Small mills and packers of feed, cement and fertiliser still stack filled sacks by hand. They need a column palletizing robot with a sack gripper: one machine that stands between a pick-up station and two pallets, and stacks for two shifts a day in dusty indoor air at 5 to 40 °C.

The maker sells through dealers. They install it on a concrete floor with a hoist and ordinary tools, and want wearing parts that can be bought from catalogues. Some will fit grippers of their own. Sacks lie lengthwise on 60 mm rollers at 106 mm pitch, with 100 mm free below. If power or air fails, neither the arm nor the sack may fall.

The maker cuts, bends, rolls, welds, machines and paints. Firms nearby cast, forge, mould, extrude, spin, cut gears, harden, grind, stress relieve and bore large frames.

| Target | Value |
|---|---|
| Sack | up to 50 kg; 650 x 320 mm, 120 to 180 thick |
| Load at the tool flange, gripper included | 105 kg |
| Tool flange | ISO 9409-1-125-6-M10 |
| Output | 300 sacks an hour |
| Reach, from turning axis to sack centre | at least 2,000 mm |
| Working sector | at least 250° |
| Finished stack, with its 150 mm pallet | 1,800 mm |
| Height under the roof beams | at most 3,600 mm |
| Base on the floor | at most 1,700 mm square |
| Mass | at most 1,700 kg |
| Supply | 380 V three-phase, 7 kW; air at 0.6 MPa |
| Protection | IP54 |
| Volume | 120 a year |
| Cost to build | at most 17,000 euros |

---

**What a sack at full reach weighs on**

I budget 100 kg for carriage and first link, 52 for the second link, 57 for gripper and tool flange, and 50 for the sack: 259 kg going up and down. These are estimates. The worst case is a full sack at full reach while the lift stops hard. 300 sacks an hour leave 12 s a cycle.

**An arm that folds flat**

An arm with a level elbow axis would have to hold the load by torque: 107 kg x 9.81 x 1.04 m, and 52 kg x 9.81 x 0.56 m for the link, make 1,380 N·m. With upright axes the bearings carry that, and the drives only accelerate. A single rigid arm loses too, since it reaches only one circle. So two links, 1,180 and 1,040 mm, swing level and reach 2,220 mm. All the lifting is left to one carriage on the column.

**The lift, and a screw that must not whirl**

A toothed belt is cheap, but lets the arm fall if it breaks. I take a 40 mm ball screw of 40 mm lead inside the column. At 660 mm/s it turns at 990 rpm. With a 34 mm root and 2,305 mm between bearings, a simply supported foot allows 15.1 x 34 x 10⁷ / 2,305² = 966 rpm, which is too little. Two angular-contact bearings, 40 mm apart in one bore, hold the foot square. With rigid ends the factor becomes 21.9, and the limit 1,400 rpm. Real ends give a little, so whirling is still to be tested.

The 3 kW motor gives 9.55 N·m x 3 x 2π / 0.04 m x 0.85 = 3.8 kN. A counterweight of about 128 kg cuts the standing load from 2.5 to 1.3 kN. The motor could lift without it, but would run hotter, and the brake would hold with less in hand. Two leaf chains of 18 kN each carry it.

The motor lies on a right-angle gearbox. Standing on an in-line gearbox of the same height, with the same adapter, it would reach 3,420 mm and leave under 200 mm below the beams for a hoist.

The carriage runs on two size 35 rails. Its overhang of about 3.4 kN·m, over blocks 258 mm apart, puts nearly 7 kN on each block at rest. Bellows keep dust off rails and screw at the front; the rear housing's open vents and the 8 mm gap under it lead to the screw too, and still need filters and a seal.

**Turning it all on a pedestal**

A solid central reducer would fill the space where leads must rise. A toothed slewing ring, 570 mm across, leaves a 100 mm bore. The 2 kW motor gives 6.4 N·m x 30 x 102/18 x 0.9 = 980 N·m. Stretched out, the arm has about 750 kg·m², so it reaches 90°/s in 1.2 s. At the 2,400 N·m peak the tooth force is 2,400 x 18/102 / 0.036 m / cos 20° = 12.5 kN; the reducer's bearings take 13.

Ballast instead of anchors fails: 1,500 kg x 9.81 x 0.3 x 0.56 m is 2,470 N·m of friction, with hardly any margin over that peak, and the mass limit leaves little to add. Eight M20 anchors hold a 1,460 mm floor plate.

**Elbow and wrist**

The elbow's cycloidal reducer is also its bearing, allowed 2,430 N·m of tilt. A lift stop at 5.5 m/s² raises 1,380 to 1,380 x 15.3 / 9.81 = 2,150 N·m, so the emergency stop runs on that ramp, under power, before the brakes drop. The 1.5 kW motor gives 4.77 x 125 x 0.8 = 477 N·m. With about 150 kg·m² on it, the elbow gains 3.2 rad/s². The wrist has 0.4 kW through 50:1 and a cross-roller bearing, for 54 N·m.

**Holding a dusty sack**

Suction leaks on woven, dusty sacks. Two rows of eight tines swing under the sack instead, at the rollers' 106 mm pitch; an 18 mm tine has 14 mm free on each side. Servo jaws would add two drives to the cost. An air cylinder of 63 mm bore gives 1,870 N x 0.075 m x 0.9 = 126 N·m a jaw. Half a sack right at the tips, in an emergency stop, asks 25 kg x 15.3 x 0.18 m = 69, and half the press plate's 295 N adds 27. A link makes the jaws move together and keeps the sack centred; a guided cylinder presses a plate on top. A check valve and valves that stay put hold the grip when air or power fails. Plate, beams, arms and bars are aluminium, which keeps the gripper near 53 kg. The tines are stainless, since they rub on every sack.

**Plate rather than patterns**

At 120 a year, castings would need patterns for a pedestal, a column and two links. Laser-cut S235, bent, rolled and welded, needs none and serves the cost aim. The links are boxes of 6 mm plate, welded to turned S355 hubs. Welding distorts, so each frame is stress relieved and its seats are cut afterwards on a boring mill. The slewing ring's seats are sunk 3 mm, below that distortion. A shim, ground at assembly, lets the ball nut run free.

**Leads and hoses**

Two plugs and an air coupling sit behind a cover in the pedestal. A slack turn below the bore takes the twist. An energy chain, walled off from the counterweight, feeds the carriage, and a conduit follows the links. At the wrist, air and signals roll as a U in a closed pan.

**Putting it up and keeping it going**

The pedestal is clamped to its floor plate, then the column is hoisted onto the ring. The screw goes in from above, the carriage plate is bolted on, and the counterweight follows before the top is closed. The screw and the counterweight's rods need more height than beams at 3,600 mm leave, so this is done in a higher hall, before delivery. How dealers then sling and raise the finished column under those beams is still to be planned. Links and gripper come next, then bellows and covers. For service the rear housing comes off first, then the slew motor, then the reducer lifts out with its pinion. A plugged hole in the turntable comes over 15 of the 20 inner ring screws for retightening; the other five are reached through the drive's opening. Motors, reducers, bearings and cylinders are catalogue parts.

**Check against the brief**

- Sack: met. There are 361 mm between the jaws' screw heads, and 90 to 215 mm between tines and press plate. At the rollers the tines dip 64 mm, of 100 free.
- Flange load: to be tested. This gripper and a full sack are estimated at 103 kg. At 105 kg the elbow's bearing sees 2,150 + 2 x 15.3 x 1.04 = 2,180 of its 2,430 N·m, but the wrist bearing's limit in tilt is still to be confirmed.
- Tool flange: met, with six M10 threads and a dowel on 125 mm, and an 80 mm recess.
- Output: to be tested. Four lifts of 0.9 s, two 100° slews of 2.3 s and two jaw strokes of 0.5 s make 9.2 s, or 390 an hour. Each lift covers 450 mm; the end layers' longer ones have to be worked out.
- Reach: met, 2,220 mm against 2,000. Sector: met, 282° against 250°.
- Stack: met. At the bottom the swinging tines pass 174 mm above the floor, over a 150 mm pallet; at the top they pass at 1,824 mm, above a finished neighbour.
- Height: met, about 3,260 mm of 3,600 with leads. Base: met, 1,460 mm of 1,700.
- Mass: estimated at 1,500 kg; to be weighed.
- Supply: to be tested; the motors add up to 6.9 kW at their shafts. Losses come on top, so the controller must cap their joint power. IP54, once the rear housing has its filters and seal, and holding on lost power or air: to be tested.
- Catalogue wearing parts: met for drives, bearings, guides and cylinders, and for the counterweight's guide rods, which are catalogue shafts cut to length; missed for the pinion, the chain wheel and the tines, which are made to drawing. Pinion and chain wheel must become catalogue ones, once their fit is worked out: the pinion's on its spline and in the ring's teeth, the wheel's on its bearings and under both chains. May the bent tines stay a spare part from the maker?
- Volume: suited, with no casting patterns or moulds to pay off.
- Two shifts a day, 5 to 40 °C: not shown. The lives of screw, bearings and reducers, and the motors' heat, need sums.
- Cost: not costed; it must be priced against 17,000 euros before release. Welded plate and air-driven jaws serve it.

Weak spots that I accept, except for the brake stop, the elbow's buffers, the software limits and the stop dog with its weld:

- Sacks wider than 360 mm don't fit, and every sack drops at least 64 mm as the tines swing away. Beside a sack already laid, it drops by that one's thickness as well.
- If the lift's brake drops at full speed, the elbow sees an estimated 2,335 of its 2,430 N·m. With so little in hand, this stop is to be measured at 105 kg on the first machine, before release; if it comes out higher, the lift gets a weaker brake, and the arm runs on further.
- The elbow's buffers take a full-speed hit only once. It brings about 448 J to a buffer for 450, on an estimated inertia, so larger ones are needed.
- A slew hit at full speed and reach, 930 J in 29 mm, peaks near 64 kN. On a 115 mm lever that would bring a 60 mm stop dog to about 350 MPa, just past the yield point of S355 this thick. So the dog is 70 mm thick, for 350 x (60/70)³ = 220 MPa, and stands at a radius of 160, since 5 mm further out it would rub in the pedestal's top. This assumes a linear buffer; polyurethane stiffens, so peak and stress must be reworked from its force curve. Its weld is still to be checked, and must be inspected after such a hit. With half the stop, a buffer and half the dog in between, the dog meets the buffers at 180° - arcsin ((15 + 45 + 35) / 160) = 144°, so the slewing range ends at 141° a side.
- The slot for the carriage leaves the column soft in twist; how long the tip swings after a slew is to be tested.
- Only software keeps the open jaws off the column and the wrist within its hoses' range. Both need a stop or a safety-rated limit.

The model that follows doesn't have the catalogue pinion and chain wheel yet. These two, the elbow's buffers, the software limits, the check of the dog and its weld, the measured brake stop and the pricing all hold up its release.

design.py (build123d, millimetres) builds the pieces and their assembly, and ends with product, the parts list, where each made piece names the folder of its shop programs. Its other words: bodies: what moves as one, the first standing still; joins: how the copies of a body hold; joints: a tree, each at 0 in the pose drawn; stops: copies that meet at the end of a range; loops: pins that close a linkage; couples: gears, screws, belts and cables; cables: drawn only; order: each copy with the way it comes from, and how far; show: about six seconds of the product at work; stands: false if it is held, hung or bolted down; mounted: what a wall, door or bench holds; slings: cloth or cord fast to two bodies; yearly: how many are made in a year; spec: the ratings, loads, sizes and flows of such a product; drives: what moves each axis; tools: tool points with their payload; unit: two parts of one bought reducer or screw; tolerances: datums, sizes and fits that matter, by piece. Part 1 of 5:

FILE: design.py
"""Four-axis column palletizing robot with a pneumatic tine gripper for bags.

The column slews on a toothed ring, a ball screw lifts the carriage against a counterweight,
and the second link and the gripper turn about upright axes. Heights are from the floor.
On the column and the links, -x points toward the gripper.
"""
import math
from functools import cache

from build123d import *


SLEW, ELBOW, WRIST = -17, 25, -12
LINK_1, LINK_2 = 1180, 1040
SLEW_SWING, ELBOW_SWING, WRIST_SWING = 141, 140, 180  # to each side
LIFT_DOWN, LIFT_UP, OVERRUN = 700, 950, 50  # the buffers stand so far past the working travel
LIFT_STOPS = (-LIFT_DOWN - OVERRUN, LIFT_UP + OVERRUN)
JAW_SWING, JAW_STROKE, PRESS_STROKE = 55, 80, 125
SLEW_RATIO, LIFT_RATIO, ELBOW_RATIO, WRIST_RATIO, LEAD = 30, 3, 125, 50, 40

# ---- Standard parts, by thread: pitch, clearance hole, head and key
PITCH = {4: 0.7, 5: 0.8, 6: 1, 8: 1.25, 10: 1.5, 12: 1.75, 16: 2, 20: 2.5}
CLEAR = {4: 4.5, 5: 5.5, 6: 6.6, 8: 9, 10: 11, 12: 13.5, 16: 17.5, 20: 22}
THREAD = {4: 9, 5: 12, 6: 15, 8: 18, 10: 24, 12: 24}  # how deep a blind hole is tapped
SINK = {6: 7, 8: 9, 10: 11, 12: 13, 16: 17}
COUNTERBORE = {6: 11, 8: 15, 10: 18, 12: 20, 16: 26}
CAP_HEAD = {4: (7, 3), 5: (8.5, 4), 6: (10, 5), 8: (13, 6), 10: (16, 8), 12: (18, 10), 16: (24, 14)}
BUTTON_HEAD = {4: (7.6, 2.2, 2.5), 5: (9.5, 2.75, 3), 6: (10.5, 3.3, 4), 8: (14, 4.4, 5), 10: (17.5, 5.5, 6)}
NUT = {4: (7, 3.2), 12: (18, 10.8), 16: (24, 14.8), 20: (30, 18)}
LOCK_NUT_H = {4: 5, 16: 19.6}
WASHER, CLAMP_WASHER = {8: (8.4, 17, 2), 20: (21, 37, 3)}, (8.4, 23, 4)
TOOTHED_WASHER = {5: (5.3, 10, 0.6), 6: (6.4, 11, 0.7)}
KEY = {14: (5, 5, 3), 19: (6, 6, 3.5), 22: (6, 6, 3.5), 24: (8, 7, 4)}  # DIN 6885: wide, high, deep in the shaft
NIPPLE_L, NIPPLE_SEAT, PORT_L, PORT_SEAT = 5.5, 7, 7, 8  # threads of grease nipples (M6) and of air fittings (M10 x 1), and their holes
EDGE = 0.5  # lead-in on turned pieces


def ring(pcd, count, start=0):
    """Points evenly round a pitch circle."""
    return [(pcd / 2 * math.cos(a), pcd / 2 * math.sin(a)) for a in (math.radians(start + 360 * k / count) for k in range(count))]


def grid(xs, ys):
    return [(x, y) for x in xs for y in ys]


def both(size, middle=0):
    return (middle - size, middle + size)


def shifted(points, dx, dy=0):
    return [(x + dx, y + dy) for x, y in points]


# ---- Floor plate and clamps
FLOOR_W, FLOOR_T, ANCHOR_AT, ANCHOR_H = 1460, 20, 640, 40
ANCHORS = [p for p in grid((-ANCHOR_AT, 0, ANCHOR_AT), (-ANCHOR_AT, 0, ANCHOR_AT)) if p != (0, 0)]
CORNER_STUD_R, EAR_Y, EAR_R, STUD_L = 715, 520, 32, 130  # studs M20, one diameter deep in the plate
CORNER_STUDS, EAR_STUDS = ring(2 * CORNER_STUD_R, 4, 45), grid([0], both(EAR_Y))
DIAGONALS = (45, 135, 225, 315)
STRAP_L, STRAP_W, STRAP_T, HEEL_L, HEEL_W, HEEL_AT = 230, 80, 20, 30, 60, 85  # the straps' nuts take 100 N m, the ears' 250

# ---- Pedestal
FOOT_W, FOOT_T, FOOT_CORNER, FOOT_HOLE = 980, 15, 40, 100
DRUM_D, DRUM_T, DRUM_H = 600, 10, 205
DRUM_Z = FLOOR_T + FOOT_T
GUSSET_T, GUSSET_L, GUSSET_H, GUSSET_TOE, GUSSET_SAG, GUSSET_EYE = 12, 290, 190, 12, 650, (85, 55)
INLET_Z, INLET_W, INLET_T, INLET_ANGLE, INLET_OPENING, INLET_COVER_T = 135, 150, 20, 15, 116, 3
INLET_SCREWS, FLOOR_CONDUIT_D, INLET_HOLE = grid(both(66), both(66)), 42, 48
BULKHEAD, BULKHEAD_X, AIR_INLET, INLET_EARTH = (170, 120, 6), -64, (0, 25), (0, -30)  # carries the connectors inside the drum
CONNECTORS, CONNECTOR_CUT, CONNECTOR_SCREWS = grid(both(50), [0]), (35, 82), grid(both(16), both(51.5))  # heavy-duty connectors of size 16B
CONNECTOR_H, CONNECTOR_TAIL, HOOD_H = 29, 21, 75
DECK_T, SEAT_DEEP, DECK_BORE, CABLE_BORE = 25, 3, 400, 100  # the seats for the ring are sunk below the welds' distortion, and locate it
DECK_Z, DECK_DRAINS = DRUM_Z + DRUM_H, ring(540, 3, 60)
DOG_R, DOG_D, DOG_L = 160, 70, 155  # reaches down through the deck and meets a buffer at 144 degrees
SLEW_STOP_X, SLEW_STOP_T, SLEW_STOP_H = (95, 289.5), 30, 80  # under the deck, out to the drum's wall
SLEW_BUFFER, SLEW_BUFFER_X = (80, 45, 12, 14), 145  # across, high, thread and its length; takes the 930 J of full speed in 12 degrees
TARGET_R, TARGET_W, TARGET_H, SENSOR_GAP = 107, 20, 71, 2
SLEW_LIMIT_AT, SLEW_SLOW_AT = 32.5, 58.5  # these sensors come over the target at 142 and at 116 degrees
SLEW_SENSORS = [ring(2 * TARGET_R, 1, a)[0] for a in (*both(SLEW_LIMIT_AT, 180), *both(SLEW_SLOW_AT, 180))]
SLEW_SENSOR_Z = DECK_Z + TARGET_H + SENSOR_GAP

# ---- Slewing ring, pinion and turntable
MODULE, RING_TEETH, PINION_TEETH, BACKLASH, ROOT_FILLET = 4, 102, 18, 0.3, 1.9
RING_D, RACE_D, RING_H, RING_STEP, BALLS_UP = 570, 490, 46, 10, 28
DECK_SEAT, TABLE_SEAT = (DECK_BORE - 2, RACE_D + 0.2), (RACE_D - 8, RING_D + 0.2)
RING_Z = DECK_Z + DECK_T - SEAT_DEEP
INNER_BOLTS, OUTER_BOLTS = ring(455, 20), ring(535, 20)
PINION_X = MODULE * (RING_TEETH - PINION_TEETH) / 2
PINION_Z, PINION_H, SPLINE_TEETH, SPLINE_ROOT, SPLINE_TIP = 265, 44, 18, 36, 40  # DIN 5480 40 x 2 x 18
END_WASHER_D, END_WASHER_T = 48, 4
TABLE_D, TABLE_T, TABLE_SINK, SKIRT_T, SKIRT_H = 620, 25, 10, 6, 48
RACE_NIPPLES, GREASE_HOLE, GEAR_NIPPLE = (99, 279), 18, (40, 200)  # the raceway is greased through the skirt, the teeth from above
KEY_HOLE_AT, KEY_HOLE_D = INNER_BOLTS[5], 25
TABLE_DRAINS = grid(both(110), both(125))  # inside the column
TABLE_Z = RING_Z + RING_STEP + RING_H - SEAT_DEEP
SLEW_REDUCER_W, SLEW_REDUCER_H, SLEW_PILOT, SLEW_REDUCER_BOLTS = 142, 185, 130, ring(165, 4, 45)
DRIVE_PLATE, DRIVE_SCREWS, DRIVE_HOLE = (144, 200, 15), grid((-40, 0, 40), both(84)), 138  # slides on its screws to set the backlash
DRIVE_Z = TABLE_Z + TABLE_T + DRIVE_PLATE[2]

# ---- Servo motors: flange, length, bolt circle, thread, spigot, shaft and its length
BIG_SERVO = dict(side=130, pcd=145, m=8, spigot=110, corner=14)
SLEW_SERVO = dict(BIG_SERVO, brake=30, length=200, shaft=22, reach=55)
LIFT_SERVO = dict(BIG_SERVO, brake=30, length=182, shaft=24, reach=55)
ELBOW_SERVO = dict(side=100, pcd=115, m=8, spigot=95, corner=5, brake=25, length=165, shaft=19, reach=55)
WRIST_SERVO = dict(side=80, pcd=90, m=6, spigot=70, corner=4, brake=22, length=112, shaft=14, reach=30)
SERVO_FLANGE, SERVO_SHIELD, SPIGOT_H, ENCODER_H, SOCKET_H, PLUG_L = 12, 14, 5, 14, 14, 36
SERVO_BOLTS, ELBOW_SERVO_BOLTS, WRIST_SERVO_BOLTS = (ring(servo["pcd"], 4, 45) for servo in (BIG_SERVO, ELBOW_SERVO, WRIST_SERVO))
SOCKETS = (34, 110)  # from the motor's back

# ---- Column
COLUMN_W, COLUMN_T, COLUMN_BEND, COLUMN_TOP = 350, 10, 12, 3000
COLUMN_Z = TABLE_Z + TABLE_T
HALF = COLUMN_W / 2
INSIDE = HALF - COLUMN_T
COLUMN_SKIN = [(-HALF, 0), (-HALF, -HALF), (HALF, -HALF), (HALF, 0)]
SLOT_W, SLOT_Z, HAND_HOLE_H, HAND_HOLE_Z = 120, 660, 150, 545  # behind the bellows
MOTOR_GAP_W, MOTOR_GAP_Z = 210, 810  # under the housing
COVER_W, COVER_H, COVER_T, COVER_Z, WINDOW_W, WINDOW_H = 290, 570, 2, (1575, 2485), 220, 490
COVER_SCREWS = grid(both(128), (-265, 0, 265))
HATCH_W, HATCH_H, HATCH_T, HATCH_Z, HATCH_HOLE = 96, 100, 2, 2055, 60
HATCH_SCREWS = grid(both(39), both(41))
PULL_X, PULL_L, PULL_H, PULL_D, PULL_BEND = -24, 64, 22, 6, 14
SIDE_HOLE_Z, SIDE_HOLE_D, SIDE_HOLE_SCREWS, SIDE_CUP_L = 530, 45, both(47), 35  # a sunk cup keeps fingers from the counterweight
RIB_AT, RIB_T, RIB_W, RIB_TIP, RIB_H, FRONT_RIB_H = 120, 12, 70, 12, 467, 55
LUG_W, LUG_T, LUG_AT, LUG_PROUD, LUG_DOWEL = 50, 20, 140, 1, 15  # the lugs stand proud, and are faced square to the rails
TOP_DOWELS = [(v, v) for v in both(LUG_AT - LUG_DOWEL)]
TOP_T, TOP_FRONT, LEAD_OUT, EARTH_AT = 20, -226, (90, 95), (25, -115)
TOP_Z = COLUMN_TOP + TOP_T
EYE_W, EYE_H, EYE_D, EYE_T = 48, 40, 36, 6
ARM_LEADS_Y, LIFT_LEADS_Y = 40, -40
LOW_EYE_Z, MID_EYE_Z, HIGH_EYE_Z = 1250, 1910, 2780

# ---- The energy chain for the arm's leads, in a trough between a partition and the far wall
PARTITION_X, PARTITION_Y, PARTITION_Z, PARTITION_T = -50, 114, 680, 4
LOOP_X, LOOP_Y, LOOP_Z, LOOP_R = -85, (PARTITION_Y + INSIDE) / 2, 1200, 100
LOOP_D, LOOP_SCREWS = 40, grid(both(20), [-15])
LOOP_END = (56, LOOP_D, 20)  # no wider than the chain, so that the moving end runs clear of the wall
LOOP_FIXED_X, LEAD_TUBE_L, LEAD_TUBE_T = LOOP_X + 2 * LOOP_R, 120, 1.5

# ---- Rear housing
BOX_W, BOX_X, BOX_TOP, BOX_KNEE, BOX_TOE, BOX_T, BOX_FLANGE = 260, 352, 908, 565, (245, 348), 2, 153
BOX_SIDE_SKIN = [(BOX_X, -BOX_W / 2), (HALF, -BOX_W / 2), (HALF, -BOX_FLANGE)]
BOX_BACK_SKIN = [BOX_TOE, (BOX_X, BOX_KNEE), (BOX_X, BOX_TOP), (HALF + 1, BOX_TOP)]
BOX_SCREW_Y, BOX_SCREW_Z = 144, (400, 630, 860)
VENT, VENT_MIDDLE, VENT_PITCH, VENT_COUNT = (22, 8), (271, 772), (33, 20), (4, 11)
TERMINAL_Z, TERMINAL_Y, TERMINAL_BOX, MODULE_Y, SIGNAL_MODULE, REAR_EARTH = 850, -44, (150, 100, 130), 72, (80, 80, 60), (-116, 700)

# ---- Rails and carriage
RAIL_Y, RAIL_L, RAIL_Z, RAIL_W, RAIL_H, RAIL_PITCH = 120, 2280, 1687, 34, 29, 80  # size 35 profile rail
RAIL_HOLES = [(0, RAIL_PITCH * k) for k in range(-14, 15)]
PAD_W, PAD_T, PAD_SHOULDER = 50, 15, 3
BLOCK_W, BLOCK_L, BLOCK_H, BLOCK_GAP, WIPER_L, BLOCK_AT = 70, 106, 55, 7.5, 16, 129
BLOCK_SCREWS, WIPER_SCREWS, WIPER_PORT_UP = grid(both(25), both(36)), grid(both(26), [20]), 42
CARRIAGE_W, CARRIAGE_H, CARRIAGE_T, CARRIAGE_Z = 330, 400, 24, 1562
CARRIAGE_BACK = -HALF - PAD_T - BLOCK_H
CARRIAGE_FACE = CARRIAGE_BACK - CARRIAGE_T
CARRIAGE_SCREWS = [(u + a, v + b) for u, v in grid(both(RAIL_Y), both(BLOCK_AT)) for a, b in BLOCK_SCREWS]
BELLOWS_W, BELLOWS_FRONT, BELLOWS_BACK, PLEAT_DEEP, BELLOWS_STACK, FRAME_T = 336, -296, -184, 20, 120, 3  # the back edges pass the rail pads' welds
BELLOWS_LOW, BELLOWS_HIGH, PLEATS, SPARE_PLEATS = 452, 2950, (17, 23), 31
FRAME_SCREWS = grid([CARRIAGE_BACK - CARRIAGE_T / 2], (-100, 0, 100))
BELLOWS_SKIN = [(BELLOWS_FRONT, 0), (-HALF, 0), (-HALF, 45)]
BRACKET_SCREW_Y, BRACKET_SCREW_UP = both(88), 28

# ---- Ball screw, its bearings and gearbox
SCREW_X, SCREW_D, SCREW_END, NUT_D, NUT_L, NUT_FLANGE = -135, 40, 22, 72, 100, 17
NUT_SCREWS = [p for p in ring(93, 6) if abs(p[1]) > 1]
NUT_Z, NUT_BRACKET_T, NUT_BRACKET_W, NUT_BRACKET_BACK = 1560, 50, 110, 72
SHIM_T = 2.5  # ground at assembly, so that the nut runs free from end to end
NUT_BRACKET_NOSE = CARRIAGE_BACK + SHIM_T - SCREW_X
NOSE_Z, NOSE_SCREWS = NUT_Z + NUT_BRACKET_T / 2, grid(both(38), both(12))
CABLE_ARM_SCREWS, CABLE_ARM_X = grid((40, 62), [45]), LOOP_X - SCREW_X
CABLE_ARM_TIP = LOOP_Y + 12  # the fork reaches past the middle of the end block's collar, and holds it
SHELF_L, SHELF_W, SHELF_T = 80, 120, 20
FOOT_BLOCK, FOOT_BLOCK_SCREWS, FOOT_BEARING, FOOT_SHOULDER, FOOT_THREAD_L = (70, 112, 88), grid(both(17), both(44)), (25, 52, 15), 32, 12
FOOT_SPACER_L = 40  # the two foot bearings stand back to back and so far apart, and hold the screw's end square against whirling
FOOT_SPACERS = ((FOOT_BEARING[0] + 0.1, FOOT_SHOULDER), (45, FOOT_BEARING[1] - 0.5))  # bore and outside, between the inner and between the outer rings
FOOT_BEARING_Z = [SLOT_Z + 15 + k * (FOOT_BEARING[2] + FOOT_SPACER_L) for k in range(2)]
THRUST_BEARING, THRUST_Z, CARTRIDGE_D, CARTRIDGE_L, CARTRIDGE_FLANGE, CAP_T = (30, 62, 30), 3000, 85, 45, (120, 12), 12
HEAD_LOCK_NUT, FOOT_LOCK_NUT = (THRUST_BEARING[0], 39, 47, 12), (FOOT_BEARING[0], FOOT_SHOULDER, 38, 10.5)  # thread, face, outside, height
CAP_GAP = 0.5  # under the cap's flange, so that its nose always clamps the outer rings; its screws take 8 N m
CARTRIDGE_SCREWS = ring(102, 4, 45)
GEARBOX_W, GEARBOX_H, GEARBOX_AXIS, GEARBOX_FOOT, GEARBOX_SCREWS = 136, 151, 85, (190, 14), grid(both(50), both(82))
ADAPTER_L, ADAPTER_WINDOW = 70, 44
BRIDGE, BRIDGE_SCREWS, BUFFER_OUT, BUFFER = (166, 60, 45), grid(both(73), both(17)), 26, (50, 45, 10, 20)
BUFFER_X = -5  # off the bridge's middle, so that the lead tube passes the upper buffer
BUFFER_POST_D, BUFFER_POST_L = 40, 90  # lifts the upper bridge clear of the arm's leads
LIFT_SENSOR_Y, LIFT_TRIP = -74, 5  # the sensors trip so far past the working travel; a stop from full speed takes 40 more
LIFT_SENSOR_Z = (CARRIAGE_Z - CARRIAGE_H / 2 - LIFT_DOWN - LIFT_TRIP, CARRIAGE_Z + CARRIAGE_H / 2 + LIFT_UP + LIFT_TRIP)
BRIDGE_Z = (NUT_Z + LIFT_STOPS[0] - BUFFER[1] - BRIDGE[1] / 2, NUT_Z + NUT_BRACKET_T + LIFT_STOPS[1] + BUFFER[1] + BUFFER_POST_L + BRIDGE[1] / 2)

# ---- Counterweight and chain wheel
WEIGHT_X, WEIGHT_Z, SLAB, SLABS, WEIGHT_END_T = 20, 1454, (140, 200, 70), 8, 20
WEIGHT_TOP = WEIGHT_Z + SLABS * SLAB[2] + 2 * WEIGHT_END_T
GUIDES, TIES, TIE_OUT, GUIDE_D, GUIDE_SINK, BUSH_D = grid([0], both(80)), grid(both(42), [0]), 25, 20, 10, 24
GUIDE_SOCKET, GUIDE_HOLE, WEIGHT_BUFFER = (GUIDE_D + 0.3, GUIDE_SINK + 1), 23, (50, 80)
WHEEL_Z, WHEEL_R, WHEEL_W, WHEEL_BEARING = 2930, 50, 70, (20, 47, 14)
CHAIN_Y, CHAIN_PITCH, CHAIN_D, CHAIN_W, CHAIN_PIN = both(18), 12.7, 11, 8.5, 4.4  # leaf chain LL0822
ANCHOR_L, ADJUSTER_L, ADJUSTER_UP, ANCHOR_PIN_UP = 18, 90, 20, 30  # the adjusters' nuts share the load between the chains
WHEEL_X = WEIGHT_X - WHEEL_R
ANCHOR_X = WHEEL_X - WHEEL_R - SCREW_X
HANGER_Y, HANGER_T, SPACER_L = 42, 15, 7
HANGER = dict(height=COLUMN_TOP - WHEEL_Z, half=30, bore=20, screws=both(18))

# ---- Links
HUB_D, HUB_WALL, LINK_W, WALL = 190, 10, 170, 6
DECK_W = LINK_W - 2 * WALL
HUB_MEET = math.sqrt(HUB_D**2 - DECK_W**2) / 2
LINK_1_Z, LINK_1_H, HUB_1_H = 1505, 133, 136
LINK_2_Z, LINK_2_H, HUB_2_H = 1387, 93, 110
ROOT_W, ROOT_H, ROOT_T, ROOT_Z = 270, 224, 24, 1610
ROOT_X = CARRIAGE_FACE - ROOT_T
ROOT_SCREWS, ROOT_DOWELS = grid(both(112), (-90, -32, 32, 90)), grid(both(112), [0])
CONDUIT_D, CONDUIT_Y, CONDUIT_Z = 30, 40, LINK_1_Z + LINK_1_H + EYE_H
LINK_1_L = LINK_1 + ROOT_X
RIB_1_L, RIB_1_H, RIB_1_EYE, RIB_TOE = 760, 80, (22, 28), 4
RIB_2_FROM, RIB_2_PEAK, RIB_2_TO, RIB_2_H, RIB_2_Y = 175, 430, 950, 57, 50
POST_W, POST_T, POST_1_X, POST_1_H, POST_2_X, POST_2_H = 16, 20, -985, 234, -202, 245
LINK_1_EYES, LINK_2_EYES, HOSE_X, HOSE_HOLE = (-520, -790), (-700, -850), 145 - LINK_2, 32
STOP, STOP_AT, STOP_SEAT_BACK = (60, 30, 22), 141.5, 170  # the block meets a buffer at that angle
ELBOW_BUFFER, ELBOW_BUFFER_BASE, ELBOW_BUFFER_SCREWS = (58, 20, 45), 12, grid(both(17), [0])  # takes the 445 J of full speed in 10 degrees
STOP_R = (HUB_D + STOP[0]) / 2
LID_T, LID_SCREWS = 2, [p for p in ring(HUB_D - HUB_WALL, 6, 30) if abs(p[0]) > 1]

# ---- Elbow and wrist drives
ELBOW_SEAT, ELBOW_WEB, ELBOW_PILOT, ELBOW_CASE_BOLTS, ELBOW_OUT_BOLTS = 28, 30, 140, ring(156, 16), ring(100, 8)
ELBOW_ADAPTER_T, ELBOW_ADAPTER_BOLTS, HUB_WEB, HUB_PILOT = 15, ring(152, 4, 11.25), 20, 60
ELBOW_RECESS, WRIST_RECESS, ELBOW_FILL = 172, 150, (0, 60)
ELBOW_MOTOR_Z = LINK_1_Z + ELBOW_SEAT + ELBOW_WEB + ELBOW_ADAPTER_T
WRIST_SEAT, WRIST_WEB, WRIST_PILOT, WRIST_CASE_BOLTS, WRIST_OUT_BOLTS = 28, 20, 115, ring(132, 8), ring(63, 8)
WRIST_MOTOR_Z = LINK_2_Z + WRIST_SEAT + 56
TOOL_D, TOOL_T, TOOL_Z, TOOL_RECESS, TOOL_BOLTS, TOOL_DOWEL = 160, 16, 1367, (80, 8), ring(125, 6, 30), ring(125, 1)  # ISO 9409-1-125-6-M10
TOOL_NECK, TOOL_BORE, WRIST_OUT_PILOT, PLATE_PILOT, BOSS_STEM, BOSS_H = (100, 6), 32, 40, 50, 10, 6
PAN_D, PAN_H, PAN_T, PAN_BEND, PAN_HOLE, PLATE_OUTLET = 340, 18, 2, 4, 42, (0, -102)  # the gripper's leads roll in a closed ring between pan and plate

# ---- Gripper; x runs along the tine rows
PLATE_L, PLATE_W, PLATE_T = 360, 410, 12
BEAM_X, BEAM_L, BEAM_W, BEAM_H = 160, 680, 40, 80  # slotted profile 40 x 80, slot 8
SLOT_MOUTH, SLOT_LIP, SLOT_ROOM, SLOT_DEEP, CORE_D = 8.2, 4.3, 20, 12.3, 6.8  # no screw goes more than 11 into a slot
SLOT_NUT_T = 7.5
BEAM_TOP = TOOL_Z - PLATE_T
BEAM_Z = BEAM_TOP - BEAM_H
BEAM_SCREWS = grid(both(BEAM_X), (*both(100), *both(180)))  # outside the pan
PILLOW_H, PILLOW_FOOT, PILLOW_BOLTS, PILLOW_SLOT = 36.5, 15, both(52.5), (19, 13)  # UCP 205
JAW_Y, JAW_Z, SHAFT_D, SHAFT_L = 200, BEAM_Z - PILLOW_H, 25, 470
LOCK_D, LOCK_L = 34, 20  # keyless locking bush 25 x 34
TINE_D, TINE_PITCH, TINE_TOP, TINE_DROP, TINE_REACH, TINE_BEND = 18, 106, 132, 310, 180, 36
TINE_HOLE, TINE_CHAMFER = TINE_D + 0.2, 3
TINES = [TINE_PITCH * (k - 3.5) for k in range(8)]
BAR_L, BAR_W, BAR_H, BARS = 775, 30, 25, (150, 240)
SWING_X, SWING_T, SWING_HUB, SWING_PAD = 2 * TINE_PITCH, 20, 32, 122
LEVER_X, LEVER_L, LEVER_T, LEVER_HUB, LEVER_EYE, PIN_D = 101, 86.5, 15, 26, 14, 16  # the lever turns the whole stroke into the jaw's swing
LEVER_LEAN = math.radians(JAW_SWING / 2)
LEVER_PIN = (LEVER_L * math.cos(LEVER_LEAN), LEVER_L * math.sin(LEVER_LEAN))
CYLINDER_BORE, CYLINDER_W, CYLINDER_L, CYLINDER_TILT = 63, 75, 256 + JAW_STROKE, 3  # its rear pivot hangs lower, so that the barrel clears the plate
LUG_Y = LEVER_PIN[1] - JAW_Y + CYLINDER_L * math.cos(math.radians(CYLINDER_TILT))
LUG_Z = JAW_Z + LEVER_PIN[0] - CYLINDER_L * math.sin(math.radians(CYLINDER_TILT))
CLEVIS_W, CLEVIS_MOUTH, CLEVIS_THROAT = 45, 21, 20  # the cylinder's rear clevis, ISO 15552 AB6 for a bore of 63
CYLINDER_LUG = dict(height=BEAM_TOP - LUG_Z, eye=15, foot=42, t=CLEVIS_MOUTH - 1, screws=both(12, 6))
CRANK_X, CRANK_L, CRANK_EYE, CRANK_AT = 17, 50, 12, 48  # two cranks and a link make the jaws move together
CRANK_ANGLES = (CRANK_AT, CRANK_AT + JAW_SWING - 180)
CRANK_PINS = [Vector(y, 0) + Vector(CRANK_L, 0).rotate(Axis.Z, a) for y, a in zip(both(JAW_Y), CRANK_ANGLES)]
JAW_LINK_L, JAW_LINK_W, JAW_LINK_T = (CRANK_PINS[1] - CRANK_PINS[0]).length, 26, 10
LINK_PIN_D, LINK_PIN_L, LINK_BUSH_D, LINK_BUSH_FLANGE = 10, 12, 14, 1.5
STOP_BLOCK, STOP_HEEL, STOP_Y, STOP_SCREWS = (90, 56, 12), 16, -305, both(15)
PRESS_L, PRESS_MOUNT, PRESS_PLATE, PRESS_SCREWS = 185, grid(both(14), both(38)), (380, 180, 4), grid([0], both(17))
PRESS_Z = BEAM_TOP - PRESS_L - 13
PANEL_Y, PANEL_T, PANEL_Z, PANEL_H, PANEL_TAB, PANEL_SCREW_Y = -270, 4, 1280, 70, (-120, -20, 85), -296
PANEL_EDGE, PANEL_WINDOW, UNIT_FOOT = -314, (56, 44), 6
PANEL_SKIN = [(BEAM_X - BEAM_W / 2, PANEL_EDGE), (BEAM_X - BEAM_W / 2, PANEL_Y), (BEAM_W / 2 - BEAM_X, PANEL_Y), (BEAM_W / 2 - BEAM_X, PANEL_EDGE)]
SIDE_SLOTS = both(BEAM_H / 4, BEAM_Z + BEAM_H / 2)
VALVES_AT, REGULATOR_AT, SHUT_OFF_AT = (-70, 1230), (45, 1305), (-60, 1318)
VALVE_SCREWS, REGULATOR_SCREWS, SHUT_OFF_SCREWS = grid(both(40), [0]), grid(both(42), [15]), grid(both(26), [0])
BAG_SENSOR_AT = (0, 125)

STAND = (Align.CENTER, Align.CENTER, Align.MIN)
HANG = (Align.CENTER, Align.CENTER, Align.MAX)
FLIP = Rot(180, 0, 0)


# ======== Features that several pieces share
def on_top(z, points):
    return Locations(*[(x, y, z) for x, y in points])


def from_below(z, points):
    return Locations(*[Pos(x, y, z) * FLIP for x, y in points])


def on_side(plane, points):
    return Locations(*[plane.location * Pos(u, v) for u, v in points])


def blind(d, depth):
    Cylinder(d / 2, depth, align=HANG, mode=Mode.SUBTRACT)


def tapped(m, depth=None):
    """A blind thread, drilled three pitches deeper."""
    blind(m, depth or THREAD[m])
    blind(core(m), (depth or THREAD[m]) + 3 * PITCH[m])


def core(m):
    """The tap drill."""
    return {8: 6.8, 12: 10.2}.get(m, m - PITCH[m])


def grease_way():
    """A nipple's thread, with its tap drill right through."""
    Hole(core(6) / 2)
    blind(6, NIPPLE_SEAT)


def sunk(m, depth=None):
    """A counterbored hole for a cap screw."""
    Hole(CLEAR[m] / 2)
    blind(COUNTERBORE[m], depth or SINK[m])


def rod(d, z0, z1, mode=Mode.ADD):
    with Locations((0, 0, z0)):
        Cylinder(d / 2, z1 - z0, align=STAND, mode=mode)


def block(x0, x1, y0, y1, z0, z1, mode=Mode.ADD):
    with Locations((x0, y0, z0)):
        Box(x1 - x0, y1 - y0, z1 - z0, align=Align.MIN, mode=mode)


def fitted_key(d, z0, z1):
    """The key that a bought shaft comes with, on +x."""
    wide, high, deep = KEY[d]
    block(d / 2 - deep, d / 2 - deep + high, -wide / 2, wide / 2, z0, z1)


def keyway_top(d):
    return d / 2 - KEY[d][2] + KEY[d][1] + 0.3


def keyway(d, z0, z1):
    """A hub's keyway on +x."""
    block(0, keyway_top(d), -KEY[d][0] / 2, KEY[d][0] / 2, z0, z1, Mode.SUBTRACT)


def eased(points):
    """A half section (r, z), anticlockwise, with a lead-in chamfer on each outside corner."""
    out = []
    for a, b, c in zip(points[-1:] + points[:-1], points, points[1:] + points[:1]):
        u, v = (Vector(b) - Vector(a)).normalized(), (Vector(c) - Vector(b)).normalized()
        if b[0] > 0 and u.cross(v).Z > 0.99:
            out += [(b[0] - EDGE * u.X, b[1] - EDGE * u.Y), (b[0] + EDGE * v.X, b[1] + EDGE * v.Y)]
        else:
            out.append(b)
    return out


def half_section(points):
    with BuildSketch(Plane.XZ) as section:
        Polygon(*points, align=None)
    return section.sketch


def corners_at(sketch, points):
    return [sketch.vertices().sort_by_distance((*p, 0))[0] for p in points]


def folded(skin, t, radius):
    """The section of a bent sheet. skin: its outside, turning left at every bend."""
    lefts = [Vector(a[1] - b[1], b[0] - a[0]).normalized() for a, b in zip(skin, skin[1:])]
    inner = [tuple(Vector(p) + (m + n) * (t / (1 + m.dot(n))))[:2] for p, m, n in zip(skin, lefts[:1] + lefts, lefts + lefts[-1:])]
    with BuildSketch() as section:
        Polygon(*skin, *inner[::-1], align=None)
        fillet(corners_at(section, inner[1:-1]), radius)
        fillet(corners_at(section, skin[1:-1]), radius + t)
    return section.sketch


def involute_teeth(count, root, tip, thicker):
    """The outline of a spur wheel with a tooth on +x; thicker: on the pitch circle."""
    pitch = MODULE * count / 2
    base = pitch * math.cos(math.radians(20))
    roll = lambda r: math.tan(math.acos(min(base / r, 1))) - math.acos(min(base / r, 1))
    half = lambda r: (math.pi * MODULE / 2 + thicker) / (2 * pitch) + roll(pitch) - roll(r)
    at = lambda r, a: (r * math.cos(a), r * math.sin(a))
    start, step = max(root, base), 2 * math.pi / count
    radii = [start + (tip - start) * k / 4 for k in range(5)]
    with BuildSketch() as wheel:
        with BuildLine():
            for middle in (step * k for k in range(count)):
                for side in (-1, 1):
                    Spline(*[at(r, middle + side * half(r)) for r in radii])
                    if root < base:
                        Line(at(root, middle + side * half(base)), at(base, middle + side * half(base)))
                ThreePointArc(at(tip, middle - half(tip)), at(tip, middle), at(tip, middle + half(tip)))
                ThreePointArc(at(root, middle + half(start)), at(root, middle + step / 2), at(root, middle + step - half(start)))
        make_face()
        if root < base:
            fillet([v for v in wheel.vertices() if Vector(v).length < root + 0.01], ROOT_FILLET)
    return wheel.sketch


def spline(play):
    """The outline of the slew drive's spline, with a tooth on +x; its involute flanks are straight"""
    pitch = 360 / SPLINE_TEETH
    flank = [(SPLINE_ROOT - play, 0.34 * pitch), (SPLINE_TIP - play, 0.16 * pitch)]
    tooth = [(d, -a) for d, a in flank] + flank[::-1]
    return [ring(d, 1, k * pitch + a)[0] for k in range(SPLINE_TEETH) for d, a in tooth]


def servo_flange(servo):
    with BuildSketch() as flange:
        Rectangle(servo["side"], servo["side"])
        chamfer(flange.vertices(), servo["corner"])
    return flange.sketch


# ======== Floor plate and pedestal
def make_floor_plate():
    with BuildPart() as plate:
        with BuildSketch():
            RectangleRounded(FLOOR_W, FLOOR_W, 12)
        extrude(amount=FLOOR_T)
        with on_top(FLOOR_T, ANCHORS):
            Hole(CLEAR[20] / 2)
        with on_top(FLOOR_T, CORNER_STUDS + EAR_STUDS):
            Hole(20 / 2)
    return plate.part


def make_clamp_strap():
    with BuildPart() as strap:
        with BuildSketch():
            RectangleRounded(STRAP_L, STRAP_W, 20)
            Circle(CLEAR[20] / 2, mode=Mode.SUBTRACT)
        extrude(amount=STRAP_T)
    return strap.part


def make_clamp_heel():
    with BuildPart() as heel:
        with BuildSketch():
            RectangleRounded(HEEL_L, HEEL_W, 4)
        extrude(amount=FOOT_T)
    return heel.part


def make_pedestal_foot():
    with BuildPart() as foot:
        with BuildSketch() as outline:
            Rectangle(FOOT_W, FOOT_W)
            chamfer(outline.vertices(), FOOT_CORNER)
            with Locations(*grid([0], both(EAR_Y - EAR_R))):
                SlotCenterToCenter(2 * EAR_R, 2 * EAR_R, rotation=90)
            with Locations(*EAR_STUDS):
                Circle(CLEAR[20] / 2, mode=Mode.SUBTRACT)
            Circle(FOOT_HOLE / 2, mode=Mode.SUBTRACT)
        extrude(amount=FOOT_T)
    return foot.part


def make_drum():
    """Rolled, with its seam on +x and a window for the connector pad on -x."""
    with BuildPart() as drum:
        with BuildSketch():
            Circle(DRUM_D / 2)
            Circle(DRUM_D / 2 - DRUM_T, mode=Mode.SUBTRACT)
        extrude(amount=DRUM_H)
        with BuildSketch(Plane.XY.offset(INLET_Z - DRUM_Z)):
            Polygon((0, 0), *[ring(2 * DRUM_D, 1, a)[0] for a in both(INLET_ANGLE, 180)], align=None)
        extrude(amount=INLET_W / 2, both=True, mode=Mode.SUBTRACT)
    return drum.part


def make_connector_pad():
    """Frames the hand hole through which the plugs go in."""
    with BuildPart() as pad:
        with BuildSketch():
            Rectangle(INLET_W, INLET_W)
            RectangleRounded(INLET_OPENING, INLET_OPENING, 12, mode=Mode.SUBTRACT)
        extrude(amount=INLET_T)
        with on_top(INLET_T, INLET_SCREWS):
            tapped(5)
    return pad.part


def make_inlet_cover():
    with BuildPart() as cover:
        with BuildSketch():
            RectangleRounded(INLET_W, INLET_W, 6)
            Circle(INLET_HOLE / 2, mode=Mode.SUBTRACT)
            with Locations(*INLET_SCREWS):
                Circle(CLEAR[5] / 2, mode=Mode.SUBTRACT)
        extrude(amount=INLET_COVER_T)
    return cover.part


BULKHEAD_SCREWS = [p for x, y in CONNECTORS for p in shifted(CONNECTOR_SCREWS, x, y)]


def make_bulkhead():
    with BuildPart() as bulkhead:
        with BuildSketch():
            Rectangle(*BULKHEAD[:2])
            with Locations(*CONNECTORS):
                RectangleRounded(*CONNECTOR_CUT, 3, mode=Mode.SUBTRACT)
        extrude(amount=BULKHEAD[2])
        for m, points in ((4, BULKHEAD_SCREWS), (6, [INLET_EARTH]), (20, [AIR_INLET])):
            with on_top(BULKHEAD[2], points):
                Hole(m / 2)
    return bulkhead.part


def make_gusset():
    with BuildPart() as gusset:
        with BuildSketch():
            with BuildLine():
                Polyline((GUSSET_TOE, GUSSET_H), (0, GUSSET_H), (0, 0), (GUSSET_L, 0), (GUSSET_L, GUSSET_TOE))
                RadiusArc((GUSSET_L, GUSSET_TOE), (GUSSET_TOE, GUSSET_H), GUSSET_SAG)
            make_face()
            with Locations(GUSSET_EYE):
                Circle(25 / 2, mode=Mode.SUBTRACT)
        extrude(amount=GUSSET_T)
    return gusset.part


def make_pedestal_top():
    with BuildPart() as top:
        Cylinder(DRUM_D / 2, DECK_T, align=STAND)
        Hole(DECK_BORE / 2)
        with BuildSketch(Plane.XY.offset(DECK_T)):
            Circle(DECK_SEAT[1] / 2)
            Circle(DECK_SEAT[0] / 2, mode=Mode.SUBTRACT)
        extrude(amount=-SEAT_DEEP, mode=Mode.SUBTRACT)
        for d, points in ((16, INNER_BOLTS), (CLEAR[8], DECK_DRAINS)):
            with on_top(DECK_T, points):
                Hole(d / 2)
    return top.part


def make_slew_stop():
    """Carries a buffer on each side."""
    with BuildPart() as stop:
        block(*SLEW_STOP_X, *both(SLEW_STOP_T / 2), *both(SLEW_STOP_H / 2))
        with on_side(Plane.XZ, [(SLEW_BUFFER_X, 0)]):
            Hole(SLEW_BUFFER[2] / 2)
    return stop.part


def make_sensor_target():
    with BuildPart() as target:
        Box(TARGET_W, TARGET_W, TARGET_H, align=STAND)
    return target.part


# ======== Turntable and slew drive
def make_turntable():
    with BuildPart() as table:
        Cylinder(TABLE_D / 2, TABLE_T, align=STAND)
        Hole(CABLE_BORE / 2)
        with BuildSketch():
            Circle(TABLE_SEAT[1] / 2)
            Circle(TABLE_SEAT[0] / 2, mode=Mode.SUBTRACT)
        extrude(amount=SEAT_DEEP, mode=Mode.SUBTRACT)
        with on_top(TABLE_T, OUTER_BOLTS):
            sunk(16, TABLE_SINK)
        with on_top(TABLE_T, TABLE_DRAINS):
            Hole(CLEAR[8] / 2)
        with on_top(TABLE_T, shifted(DRIVE_SCREWS, PINION_X) + SLEW_SENSORS):
            Hole(12 / 2)
        with on_top(TABLE_T, [KEY_HOLE_AT]):
            Hole(KEY_HOLE_D / 2)
        with on_top(TABLE_T, [GEAR_NIPPLE]):
            grease_way()
        with BuildSketch():
            with Locations((PINION_X, 0)):
                RectangleRounded(DRIVE_HOLE, DRIVE_HOLE, 8)
        extrude(amount=TABLE_T, mode=Mode.SUBTRACT)
        with on_top(TABLE_T, shifted(GUIDES, WEIGHT_X)):
            blind(*GUIDE_SOCKET)
    return table.part


def make_drive_plate():
    """Lifts out with the reducer and its pinion."""
    with BuildPart() as plate:
        with BuildSketch():
            RectangleRounded(*DRIVE_PLATE[:2], 8)
        extrude(amount=DRIVE_PLATE[2])
        for d, points in ((SLEW_PILOT, [(0, 0)]), (CLEAR[10], SLEW_REDUCER_BOLTS), (CLEAR[12], DRIVE_SCREWS)):
            with on_top(DRIVE_PLATE[2], points):
                Hole(d / 2)
    return plate.part


def radial(d, z, angles):
    """Places round a cylinder, looking outward."""
    return [Rot(0, 0, a) * Pos(d / 2, 0, z) * Rot(0, 90, 0) for a in angles]


SKIRT_HOLES = radial(TABLE_D, RING_Z + BALLS_UP - TABLE_Z + SKIRT_H, RACE_NIPPLES)


def make_skirt():
    with BuildPart() as skirt:
        with BuildSketch():
            Circle(TABLE_D / 2)
            Circle(TABLE_D / 2 - SKIRT_T, mode=Mode.SUBTRACT)
        extrude(amount=SKIRT_H)
        with Locations(*SKIRT_HOLES):
            blind(GREASE_HOLE, 2 * SKIRT_T)
    return skirt.part


def make_slew_dog():
    with BuildPart() as dog:
        Cylinder(DOG_D / 2, DOG_L, align=STAND)
    return dog.part


PINION_TIP = MODULE * (PINION_TEETH / 2 + 1)
PINION = eased([(SPLINE_ROOT / 2, 0), (PINION_TIP, 0), (PINION_TIP, PINION_H), (SPLINE_ROOT / 2, PINION_H)])


def make_pinion():
    with BuildPart() as pinion:
        revolve(half_section(PINION))
        extrude(involute_teeth(PINION_TEETH, PINION_TIP - 2.25 * MODULE, PINION_TIP + 0.2, -BACKLASH), PINION_H, mode=Mode.INTERSECT)
        with BuildSketch():
            Polygon(*spline(0), align=None)
        extrude(amount=PINION_H, mode=Mode.SUBTRACT)
    return pinion.part


def turned(points):
    with BuildPart() as piece:
        revolve(half_section(points))
    return piece.part


def make_end_washer():
    with BuildPart() as washer:
        Cylinder(END_WASHER_D / 2, END_WASHER_T, align=STAND)
        Hole(CLEAR[10] / 2)
    return washer.part


# ======== Column
FRONT_WALL, REAR_WALL = Plane((-HALF, 0, 0), (0, -1, 0), (-1, 0, 0)), Plane.YZ.offset(HALF)
SIDE_WALL, FAR_WALL = Plane.XZ.offset(HALF), Plane((0, HALF, 0), (-1, 0, 0), (0, 1, 0))
BRACKET_Z = (BELLOWS_LOW - BRACKET_SCREW_UP, BELLOWS_HIGH + BRACKET_SCREW_UP)
BRIDGE_HOLES = [p for z in BRIDGE_Z for p in shifted(BRIDGE_SCREWS, 0, z)]
TERMINAL_SCREWS = [(y, TERMINAL_Z) for y in (*both(TERMINAL_BOX[0] / 2 - 7, TERMINAL_Y), *both(SIGNAL_MODULE[0] / 2 - 7, MODULE_Y))]


def column_threads(side):
    """The tapped holes of the half on that side (-1 or 1 in y): wall, thread, points."""
    here = lambda points, way: [(u, z) for u, z in points if u * way > 0]
    return [
        (FRONT_WALL, 10, here(BRIDGE_HOLES, -side)),
        (FRONT_WALL, 6, here(grid(BRACKET_SCREW_Y, BRACKET_Z), -side)),
        (FRONT_WALL, 12, here(grid([-LIFT_SENSOR_Y], LIFT_SENSOR_Z), -side)),
        (REAR_WALL, 6, here([(u, z + v) for z in COVER_Z for u, v in COVER_SCREWS] + [REAR_EARTH], side)),
        (REAR_WALL, 5, here(grid(both(BOX_SCREW_Y), BOX_SCREW_Z) + TERMINAL_SCREWS, side)),
        (SIDE_WALL if side < 0 else FAR_WALL, 4, shifted(HATCH_SCREWS, 0, HATCH_Z)),
        (SIDE_WALL if side < 0 else FAR_WALL, 6, grid(SIDE_HOLE_SCREWS, [SIDE_HOLE_Z])),
    ]


def column_half(side):
    """A bent channel, with z = 0 at the floor; two are welded along the front and the back."""
    with BuildPart() as half:
        extrude(Pos(0, 0, COLUMN_Z) * folded(COLUMN_SKIN, COLUMN_T, COLUMN_BEND), COLUMN_TOP - LUG_PROUD - COLUMN_Z)
        with BuildSketch(FRONT_WALL):
            with Locations((0, SLOT_Z)):
                RectangleRounded(SLOT_W, COLUMN_TOP, 3, align=(Align.CENTER, Align.MIN))
            with Locations((0, HAND_HOLE_Z)):
                RectangleRounded(SLOT_W, HAND_HOLE_H, 20)
        extrude(amount=-COLUMN_T, mode=Mode.SUBTRACT)
        with BuildSketch(REAR_WALL):
            RectangleRounded(MOTOR_GAP_W, 2 * MOTOR_GAP_Z, 20)
            with Locations(*grid([0], COVER_Z)):
                RectangleRounded(WINDOW_W, WINDOW_H, 30)
        extrude(amount=-COLUMN_T, mode=Mode.SUBTRACT)
        with BuildSketch(SIDE_WALL):
            with Locations((0, HATCH_Z)):
                RectangleRounded(HATCH_HOLE, HATCH_HOLE, 10)
            with Locations((0, SIDE_HOLE_Z)):
                Circle(SIDE_HOLE_D / 2)
        extrude(amount=-COLUMN_T, mode=Mode.SUBTRACT)
        if side > 0:
            mirror(about=Plane.XZ, mode=Mode.REPLACE)
        for wall, m, points in column_threads(side):
            if points:
                with on_side(wall, points):
                    blind(m, COLUMN_T)
    return half.part


def make_column_near():
    return column_half(-1)


def make_column_far():
    return column_half(1)


def column_rib(height):
    with BuildPart() as rib:
        with BuildSketch():
            Polygon((0, 0), (RIB_W, 0), (RIB_W, RIB_TIP), (RIB_TIP, height), (0, height), align=None)
        extrude(amount=RIB_T)
    return rib.part


def make_side_rib():
    return column_rib(RIB_H)


def make_front_rib():
    return column_rib(FRONT_RIB_H)


def make_corner_lug():
    with BuildPart() as lug:
        with BuildSketch():
            RectangleRounded(LUG_W, LUG_W, COLUMN_BEND)
        extrude(amount=LUG_T)
        Hole(16 / 2)
        with on_top(LUG_T, [(-LUG_DOWEL, -LUG_DOWEL)]):
            Hole(8 / 2)
    return lug.part


def make_rail_pad():
    """Milled after welding; the rail is pushed against its shoulder."""
    with BuildPart() as pad:
        Box(PAD_W, RAIL_L, PAD_T, align=STAND)
        block(-PAD_W / 2, -RAIL_W / 2, -RAIL_L / 2, RAIL_L / 2, PAD_T, PAD_T + PAD_SHOULDER)
        with on_top(PAD_T, RAIL_HOLES):
            Hole(8 / 2)
    return pad.part


def make_screw_shelf():
    with BuildPart() as shelf:
        block(-INSIDE - SCREW_X, SHELF_L - INSIDE - SCREW_X, -SHELF_W / 2, SHELF_W / 2, 0, SHELF_T)
        with on_top(SHELF_T, FOOT_BLOCK_SCREWS):
            Hole(8 / 2)
    return shelf.part


def make_partition():
    """Keeps the energy chain from the counterweight; y is the height."""
    with BuildPart() as partition:
        block(PARTITION_X, INSIDE, PARTITION_Z, MID_EYE_Z + EYE_T, 0, PARTITION_T)
    return partition.part

def loop_holes():
    """The holes for an end of the energy chain, in a sketch."""
    Circle(EYE_D / 2, mode=Mode.SUBTRACT)
    with Locations(*LOOP_SCREWS):
        Circle(CLEAR[5] / 2, mode=Mode.SUBTRACT)


def make_loop_lug():
    """Spans the trough, and carries the fixed end of the energy chain."""
    with BuildPart() as lug:
        with BuildSketch():
            Rectangle(LOOP_END[0], INSIDE - PARTITION_Y)
            loop_holes()
        extrude(amount=EYE_T)
    return lug.part


def eye_plate(wide, height, t):
    """A post with an eye for the conduit, from its foot."""
    with BuildPart() as post:
        with BuildSketch():
            Rectangle(wide, height, align=(Align.CENTER, Align.MIN))
            with Locations((0, height)):
                Circle(EYE_W / 2)
                Circle(EYE_D / 2, mode=Mode.SUBTRACT)
        extrude(amount=t)
    return post.part


def make_cable_eye():
    return eye_plate(EYE_W, EYE_H, EYE_T)


HANGER_SCREWS = grid([WHEEL_X + x for x in HANGER["screws"]], both(HANGER_Y + HANGER_T / 2))


def make_top_plate():
    with BuildPart() as plate:
        with BuildSketch():
            with Locations(((TOP_FRONT + HALF) / 2, 0)):
                RectangleRounded(HALF - TOP_FRONT, COLUMN_W, COLUMN_BEND + COLUMN_T)
        extrude(amount=TOP_T)
        holes = [(CARTRIDGE_D, [(SCREW_X, 0)]), (HOSE_HOLE, [LEAD_OUT]), (CLEAR[16], grid(both(LUG_AT), both(LUG_AT))), (CLEAR[8], HANGER_SCREWS)]
        holes += [(CLEAR[10], shifted(GUIDES, WEIGHT_X)), (8, shifted(CARTRIDGE_SCREWS, SCREW_X) + TOP_DOWELS), (10, shifted(GEARBOX_SCREWS, SCREW_X)), (6, [EARTH_AT])]
        for d, points in holes:
            with on_top(TOP_T, points):
                Hole(d / 2)
    return plate.part


def make_rear_cover():
    with BuildPart() as cover:
        with BuildSketch():
            RectangleRounded(COVER_W, COVER_H, 8)
            with Locations(*COVER_SCREWS):
                Circle(CLEAR[6] / 2, mode=Mode.SUBTRACT)
        extrude(amount=COVER_T)
    return cover.part


def make_hatch():
    with BuildPart() as hatch:
        with BuildSketch():
            RectangleRounded(HATCH_W, HATCH_H, 9)
            with Locations(*HATCH_SCREWS):
                Circle(CLEAR[4] / 2, mode=Mode.SUBTRACT)
        extrude(amount=HATCH_T)
    return hatch.part


def make_hatch_pull():
    with BuildPart() as pull:
        with BuildLine(Plane.YZ):
            FilletPolyline((-PULL_L / 2, 0), (-PULL_L / 2, PULL_H), (PULL_L / 2, PULL_H), (PULL_L / 2, 0), radius=PULL_BEND)
        with BuildSketch():
            with Locations((0, -PULL_L / 2)):
                Circle(PULL_D / 2)
        sweep()
    return pull.part


def housing_side(side):
    """A vented side of the rear housing with its flange, from z = 0 at the floor."""
    with BuildPart() as panel:
        extrude(folded(BOX_SIDE_SKIN, BOX_T, BOX_T), BOX_TOP)
        with BuildSketch(Plane.XZ) as outline:
            Polygon((0, BOX_TOE[1]), *BOX_BACK_SKIN[:3], (0, BOX_TOP), align=None)
            fillet(corners_at(outline, BOX_BACK_SKIN[1:3]), 2 * BOX_T)
            with Locations(VENT_MIDDLE):
                with GridLocations(*VENT_PITCH, *VENT_COUNT):
                    SlotOverall(*VENT, mode=Mode.SUBTRACT)
        extrude(amount=BOX_FLANGE, mode=Mode.INTERSECT)
        with on_side(REAR_WALL.offset(BOX_T), grid([-BOX_SCREW_Y], BOX_SCREW_Z)):
            blind(CLEAR[5], BOX_T)
        if side > 0:
            mirror(about=Plane.XZ, mode=Mode.REPLACE)
    return panel.part


def make_housing_near():
    return housing_side(-1)


def make_housing_far():
    return housing_side(1)


def make_housing_back():
    with BuildPart() as back:
        extrude(folded(BOX_BACK_SKIN, BOX_T, BOX_T), BOX_W)
    return back.part


def make_bellows_bracket():
    """Holds a bellows' fixed end; y is away from the bellows."""
    with BuildPart() as bracket:
        extrude(folded(BELLOWS_SKIN, FRAME_T, FRAME_T), BELLOWS_W / 2, both=True)
        with on_side(Plane.YZ.offset(-HALF), grid([BRACKET_SCREW_UP], BRACKET_SCREW_Y)):
            blind(CLEAR[6], FRAME_T)
        block(-HALF - FRAME_T, -HALF, 18, 45, -25, 25, Mode.SUBTRACT)  # clears the bearing cartridge
    return bracket.part


def make_bellows_frame():
    with BuildPart() as frame:
        with BuildSketch():
            with Locations((BELLOWS_FRONT, 0)):
                Rectangle(BELLOWS_BACK - BELLOWS_FRONT, BELLOWS_W, align=(Align.MIN, Align.CENTER))
            with Locations((CARRIAGE_BACK, 0)):
                RectangleRounded(COLUMN_W, BELLOWS_W - 2 * PLEAT_DEEP, 4, align=(Align.MIN, Align.CENTER), mode=Mode.SUBTRACT)
            with Locations(*FRAME_SCREWS):
                Circle(CLEAR[5] / 2, mode=Mode.SUBTRACT)
        extrude(amount=FRAME_T)
    return frame.part


def make_buffer_bridge():
    """Spans the slot, and carries a buffer on its +y face."""
    with BuildPart() as bridge:
        Box(*BRIDGE, align=STAND)
        with on_top(BRIDGE[2], BRIDGE_SCREWS):
            Hole(CLEAR[10] / 2)
        with Locations(Pos(BUFFER_X, BRIDGE[1] / 2, BUFFER_OUT) * Rot(-90, 0, 0)):
            tapped(BUFFER[2])
    return bridge.part


def make_buffer_post():
    with BuildPart() as post:
        rod(BUFFER_POST_D, 0, BUFFER_POST_L)
        with Locations(Pos(0, 0, BUFFER_POST_L), FLIP):
            tapped(BUFFER[2])
    return post.part


# ======== Lift drive and counterweight
def make_foot_block():
    """One bore for both foot bearings; their outer rings slide in it as the ball screw warms."""
    with BuildPart() as seat:
        Box(*FOOT_BLOCK, align=STAND)
        Hole(FOOT_BEARING[1] / 2)
        with on_top(FOOT_BLOCK[2], FOOT_BLOCK_SCREWS):
            sunk(8)
    return seat.part


# Both are ground to one length, so that the lock nut gives the foot bearings the preload that they are matched for.
FOOT_INNER_SPACER, FOOT_OUTER_SPACER = (eased([(bore / 2, 0), (outside / 2, 0), (outside / 2, FOOT_SPACER_L), (bore / 2, FOOT_SPACER_L)]) for bore, outside in FOOT_SPACERS)


def make_foot_inner_spacer():
    return turned(FOOT_INNER_SPACER)


def make_foot_outer_spacer():
    return turned(FOOT_OUTER_SPACER)


CARTRIDGE_Z = TOP_Z - CARTRIDGE_L
CARTRIDGE_TOP, THRUST_SEAT = CARTRIDGE_L + CARTRIDGE_FLANGE[1], THRUST_Z - CARTRIDGE_Z
SCREW_SEAL, ELBOW_SEAL = (SCREW_D, 55, 7), (34, 48, 7)
CARTRIDGE = eased([(SCREW_SEAL[1] / 2, 0), (CARTRIDGE_D / 2 - 0.02, 0), (CARTRIDGE_D / 2 - 0.02, CARTRIDGE_L), (CARTRIDGE_FLANGE[0] / 2, CARTRIDGE_L), (CARTRIDGE_FLANGE[0] / 2, CARTRIDGE_TOP),
                   (THRUST_BEARING[1] / 2, CARTRIDGE_TOP), (THRUST_BEARING[1] / 2, THRUST_SEAT), (25, THRUST_SEAT), (25, SCREW_SEAL[2]), (SCREW_SEAL[1] / 2, SCREW_SEAL[2])])
CAP_NOSE = CARTRIDGE_TOP + CAP_GAP - THRUST_SEAT - THRUST_BEARING[2]
BEARING_CAP = eased([(26, -CAP_NOSE), (THRUST_BEARING[1] / 2 - 0.1, -CAP_NOSE), (THRUST_BEARING[1] / 2 - 0.1, 0), (CARTRIDGE_FLANGE[0] / 2, 0), (CARTRIDGE_FLANGE[0] / 2, CAP_T), (26, CAP_T)])


def make_bearing_cartridge():
    with BuildPart() as cartridge:
        revolve(half_section(CARTRIDGE))
        with on_top(CARTRIDGE_TOP, CARTRIDGE_SCREWS):
            blind(CLEAR[8], CARTRIDGE_FLANGE[1])
    return cartridge.part


def make_bearing_cap():
    with BuildPart() as cap:
        revolve(half_section(BEARING_CAP))
        with on_top(CAP_T, CARTRIDGE_SCREWS):
            Hole(CLEAR[8] / 2)
    return cap.part


def make_lift_adapter():
    """Between gearbox and motor, with one bore for both spigots and a window to each side."""
    with BuildPart() as adapter:
        with BuildSketch():
            RectangleRounded(BIG_SERVO["side"], BIG_SERVO["side"], BIG_SERVO["corner"])
        extrude(amount=ADAPTER_L)
        Hole(BIG_SERVO["spigot"] / 2)
        with on_top(ADAPTER_L, SERVO_BOLTS):
            Hole(CLEAR[8] / 2)
        with Locations(Pos(0, 0, ADAPTER_L / 2) * Rot(90, 0, 0)):
            Hole(ADAPTER_WINDOW / 2)
    return adapter.part


def hanger(height, half, bore, screws):
    """A lug with a reamed eye, screwed under a plate by its +y edge."""
    with BuildPart() as lug:
        with BuildSketch():
            Circle(half)
            Rectangle(2 * half, height, align=(Align.CENTER, Align.MIN))
        extrude(amount=HANGER_T)
        Hole(bore / 2)
        with on_side(Plane((0, height, 0), (1, 0, 0), (0, 1, 0)), grid(screws, [-HANGER_T / 2])):
            tapped(8)
    return lug.part


def make_wheel_hanger():
    return hanger(**HANGER)


WHEEL_GROOVE, WHEEL_RIM = 10, WHEEL_R + CHAIN_D / 2
WHEEL_SEAT, WHEEL_SHOULDER = WHEEL_BEARING[1] / 2 - 0.005, WHEEL_W / 2 - WHEEL_BEARING[2]  # the outer rings turn, so they sit tight
WHEEL_BLANK = eased([(WHEEL_SEAT, -WHEEL_W / 2), (WHEEL_RIM, -WHEEL_W / 2), (WHEEL_RIM, WHEEL_W / 2), (WHEEL_SEAT, WHEEL_W / 2),
                     (WHEEL_SEAT, WHEEL_SHOULDER), (20.5, WHEEL_SHOULDER), (20.5, -WHEEL_SHOULDER), (WHEEL_SEAT, -WHEEL_SHOULDER)])
AXLE_GRIP = 2 * (HANGER_Y + HANGER_T)
AXLE_L = AXLE_GRIP - 1
AXLE_BLANK = eased([(0, -5), (14, -5), (14, 0), (9.99, 0), (9.99, AXLE_L), (0, AXLE_L)])
SPACER, WHEEL_SLEEVE = (eased([(10.1, 0), (13.5, 0), (13.5, length), (10.1, length)]) for length in (SPACER_L, 2 * WHEEL_SHOULDER))


def band(d, z, width):
    """The half section of a groove whose floor has that diameter."""
    return half_section([(d / 2, z), (d, z), (d, z + width), (d / 2, z + width)])


def make_chain_wheel():
    with BuildPart() as wheel:
        revolve(half_section(WHEEL_BLANK))
        for y in CHAIN_Y:
            revolve(band(2 * WHEEL_R - CHAIN_D, y - WHEEL_GROOVE / 2, WHEEL_GROOVE), mode=Mode.SUBTRACT)
    return wheel.part


def make_wheel_axle():
    with BuildPart() as axle:
        revolve(half_section(AXLE_BLANK))
        with on_top(AXLE_L, [(0, 0)]):
            tapped(10)
    return axle.part


def make_wheel_spacer():
    return turned(SPACER)


def make_wheel_sleeve():
    """Between the inner rings, so that the axle's screw doesn't load the balls."""
    return turned(WHEEL_SLEEVE)


GUIDE_L = COLUMN_TOP - COLUMN_Z + GUIDE_SINK


def make_guide_rod():
    """A catalogue shaft, cut to length and tapped."""
    with BuildPart() as guide:
        Cylinder(GUIDE_D / 2, GUIDE_L, align=STAND)
        with on_top(GUIDE_L, [(0, 0)]):
            tapped(10)
    return guide.part


def make_weight_slab():
    with BuildPart() as slab:
        Box(*SLAB, align=STAND)
        with on_top(SLAB[2], GUIDES):
            Hole(GUIDE_HOLE / 2)
        with on_top(SLAB[2], TIES):
            Hole(CLEAR[16] / 2)
    return slab.part


def make_weight_end():
    with BuildPart() as end:
        with BuildSketch():
            RectangleRounded(*SLAB[:2], 4)
        extrude(amount=WEIGHT_END_T)
        for d, points in ((BUSH_D, GUIDES), (CLEAR[16], TIES), (12, grid([0], CHAIN_Y))):
            with on_top(WEIGHT_END_T, points):
                Hole(d / 2)
    return end.part
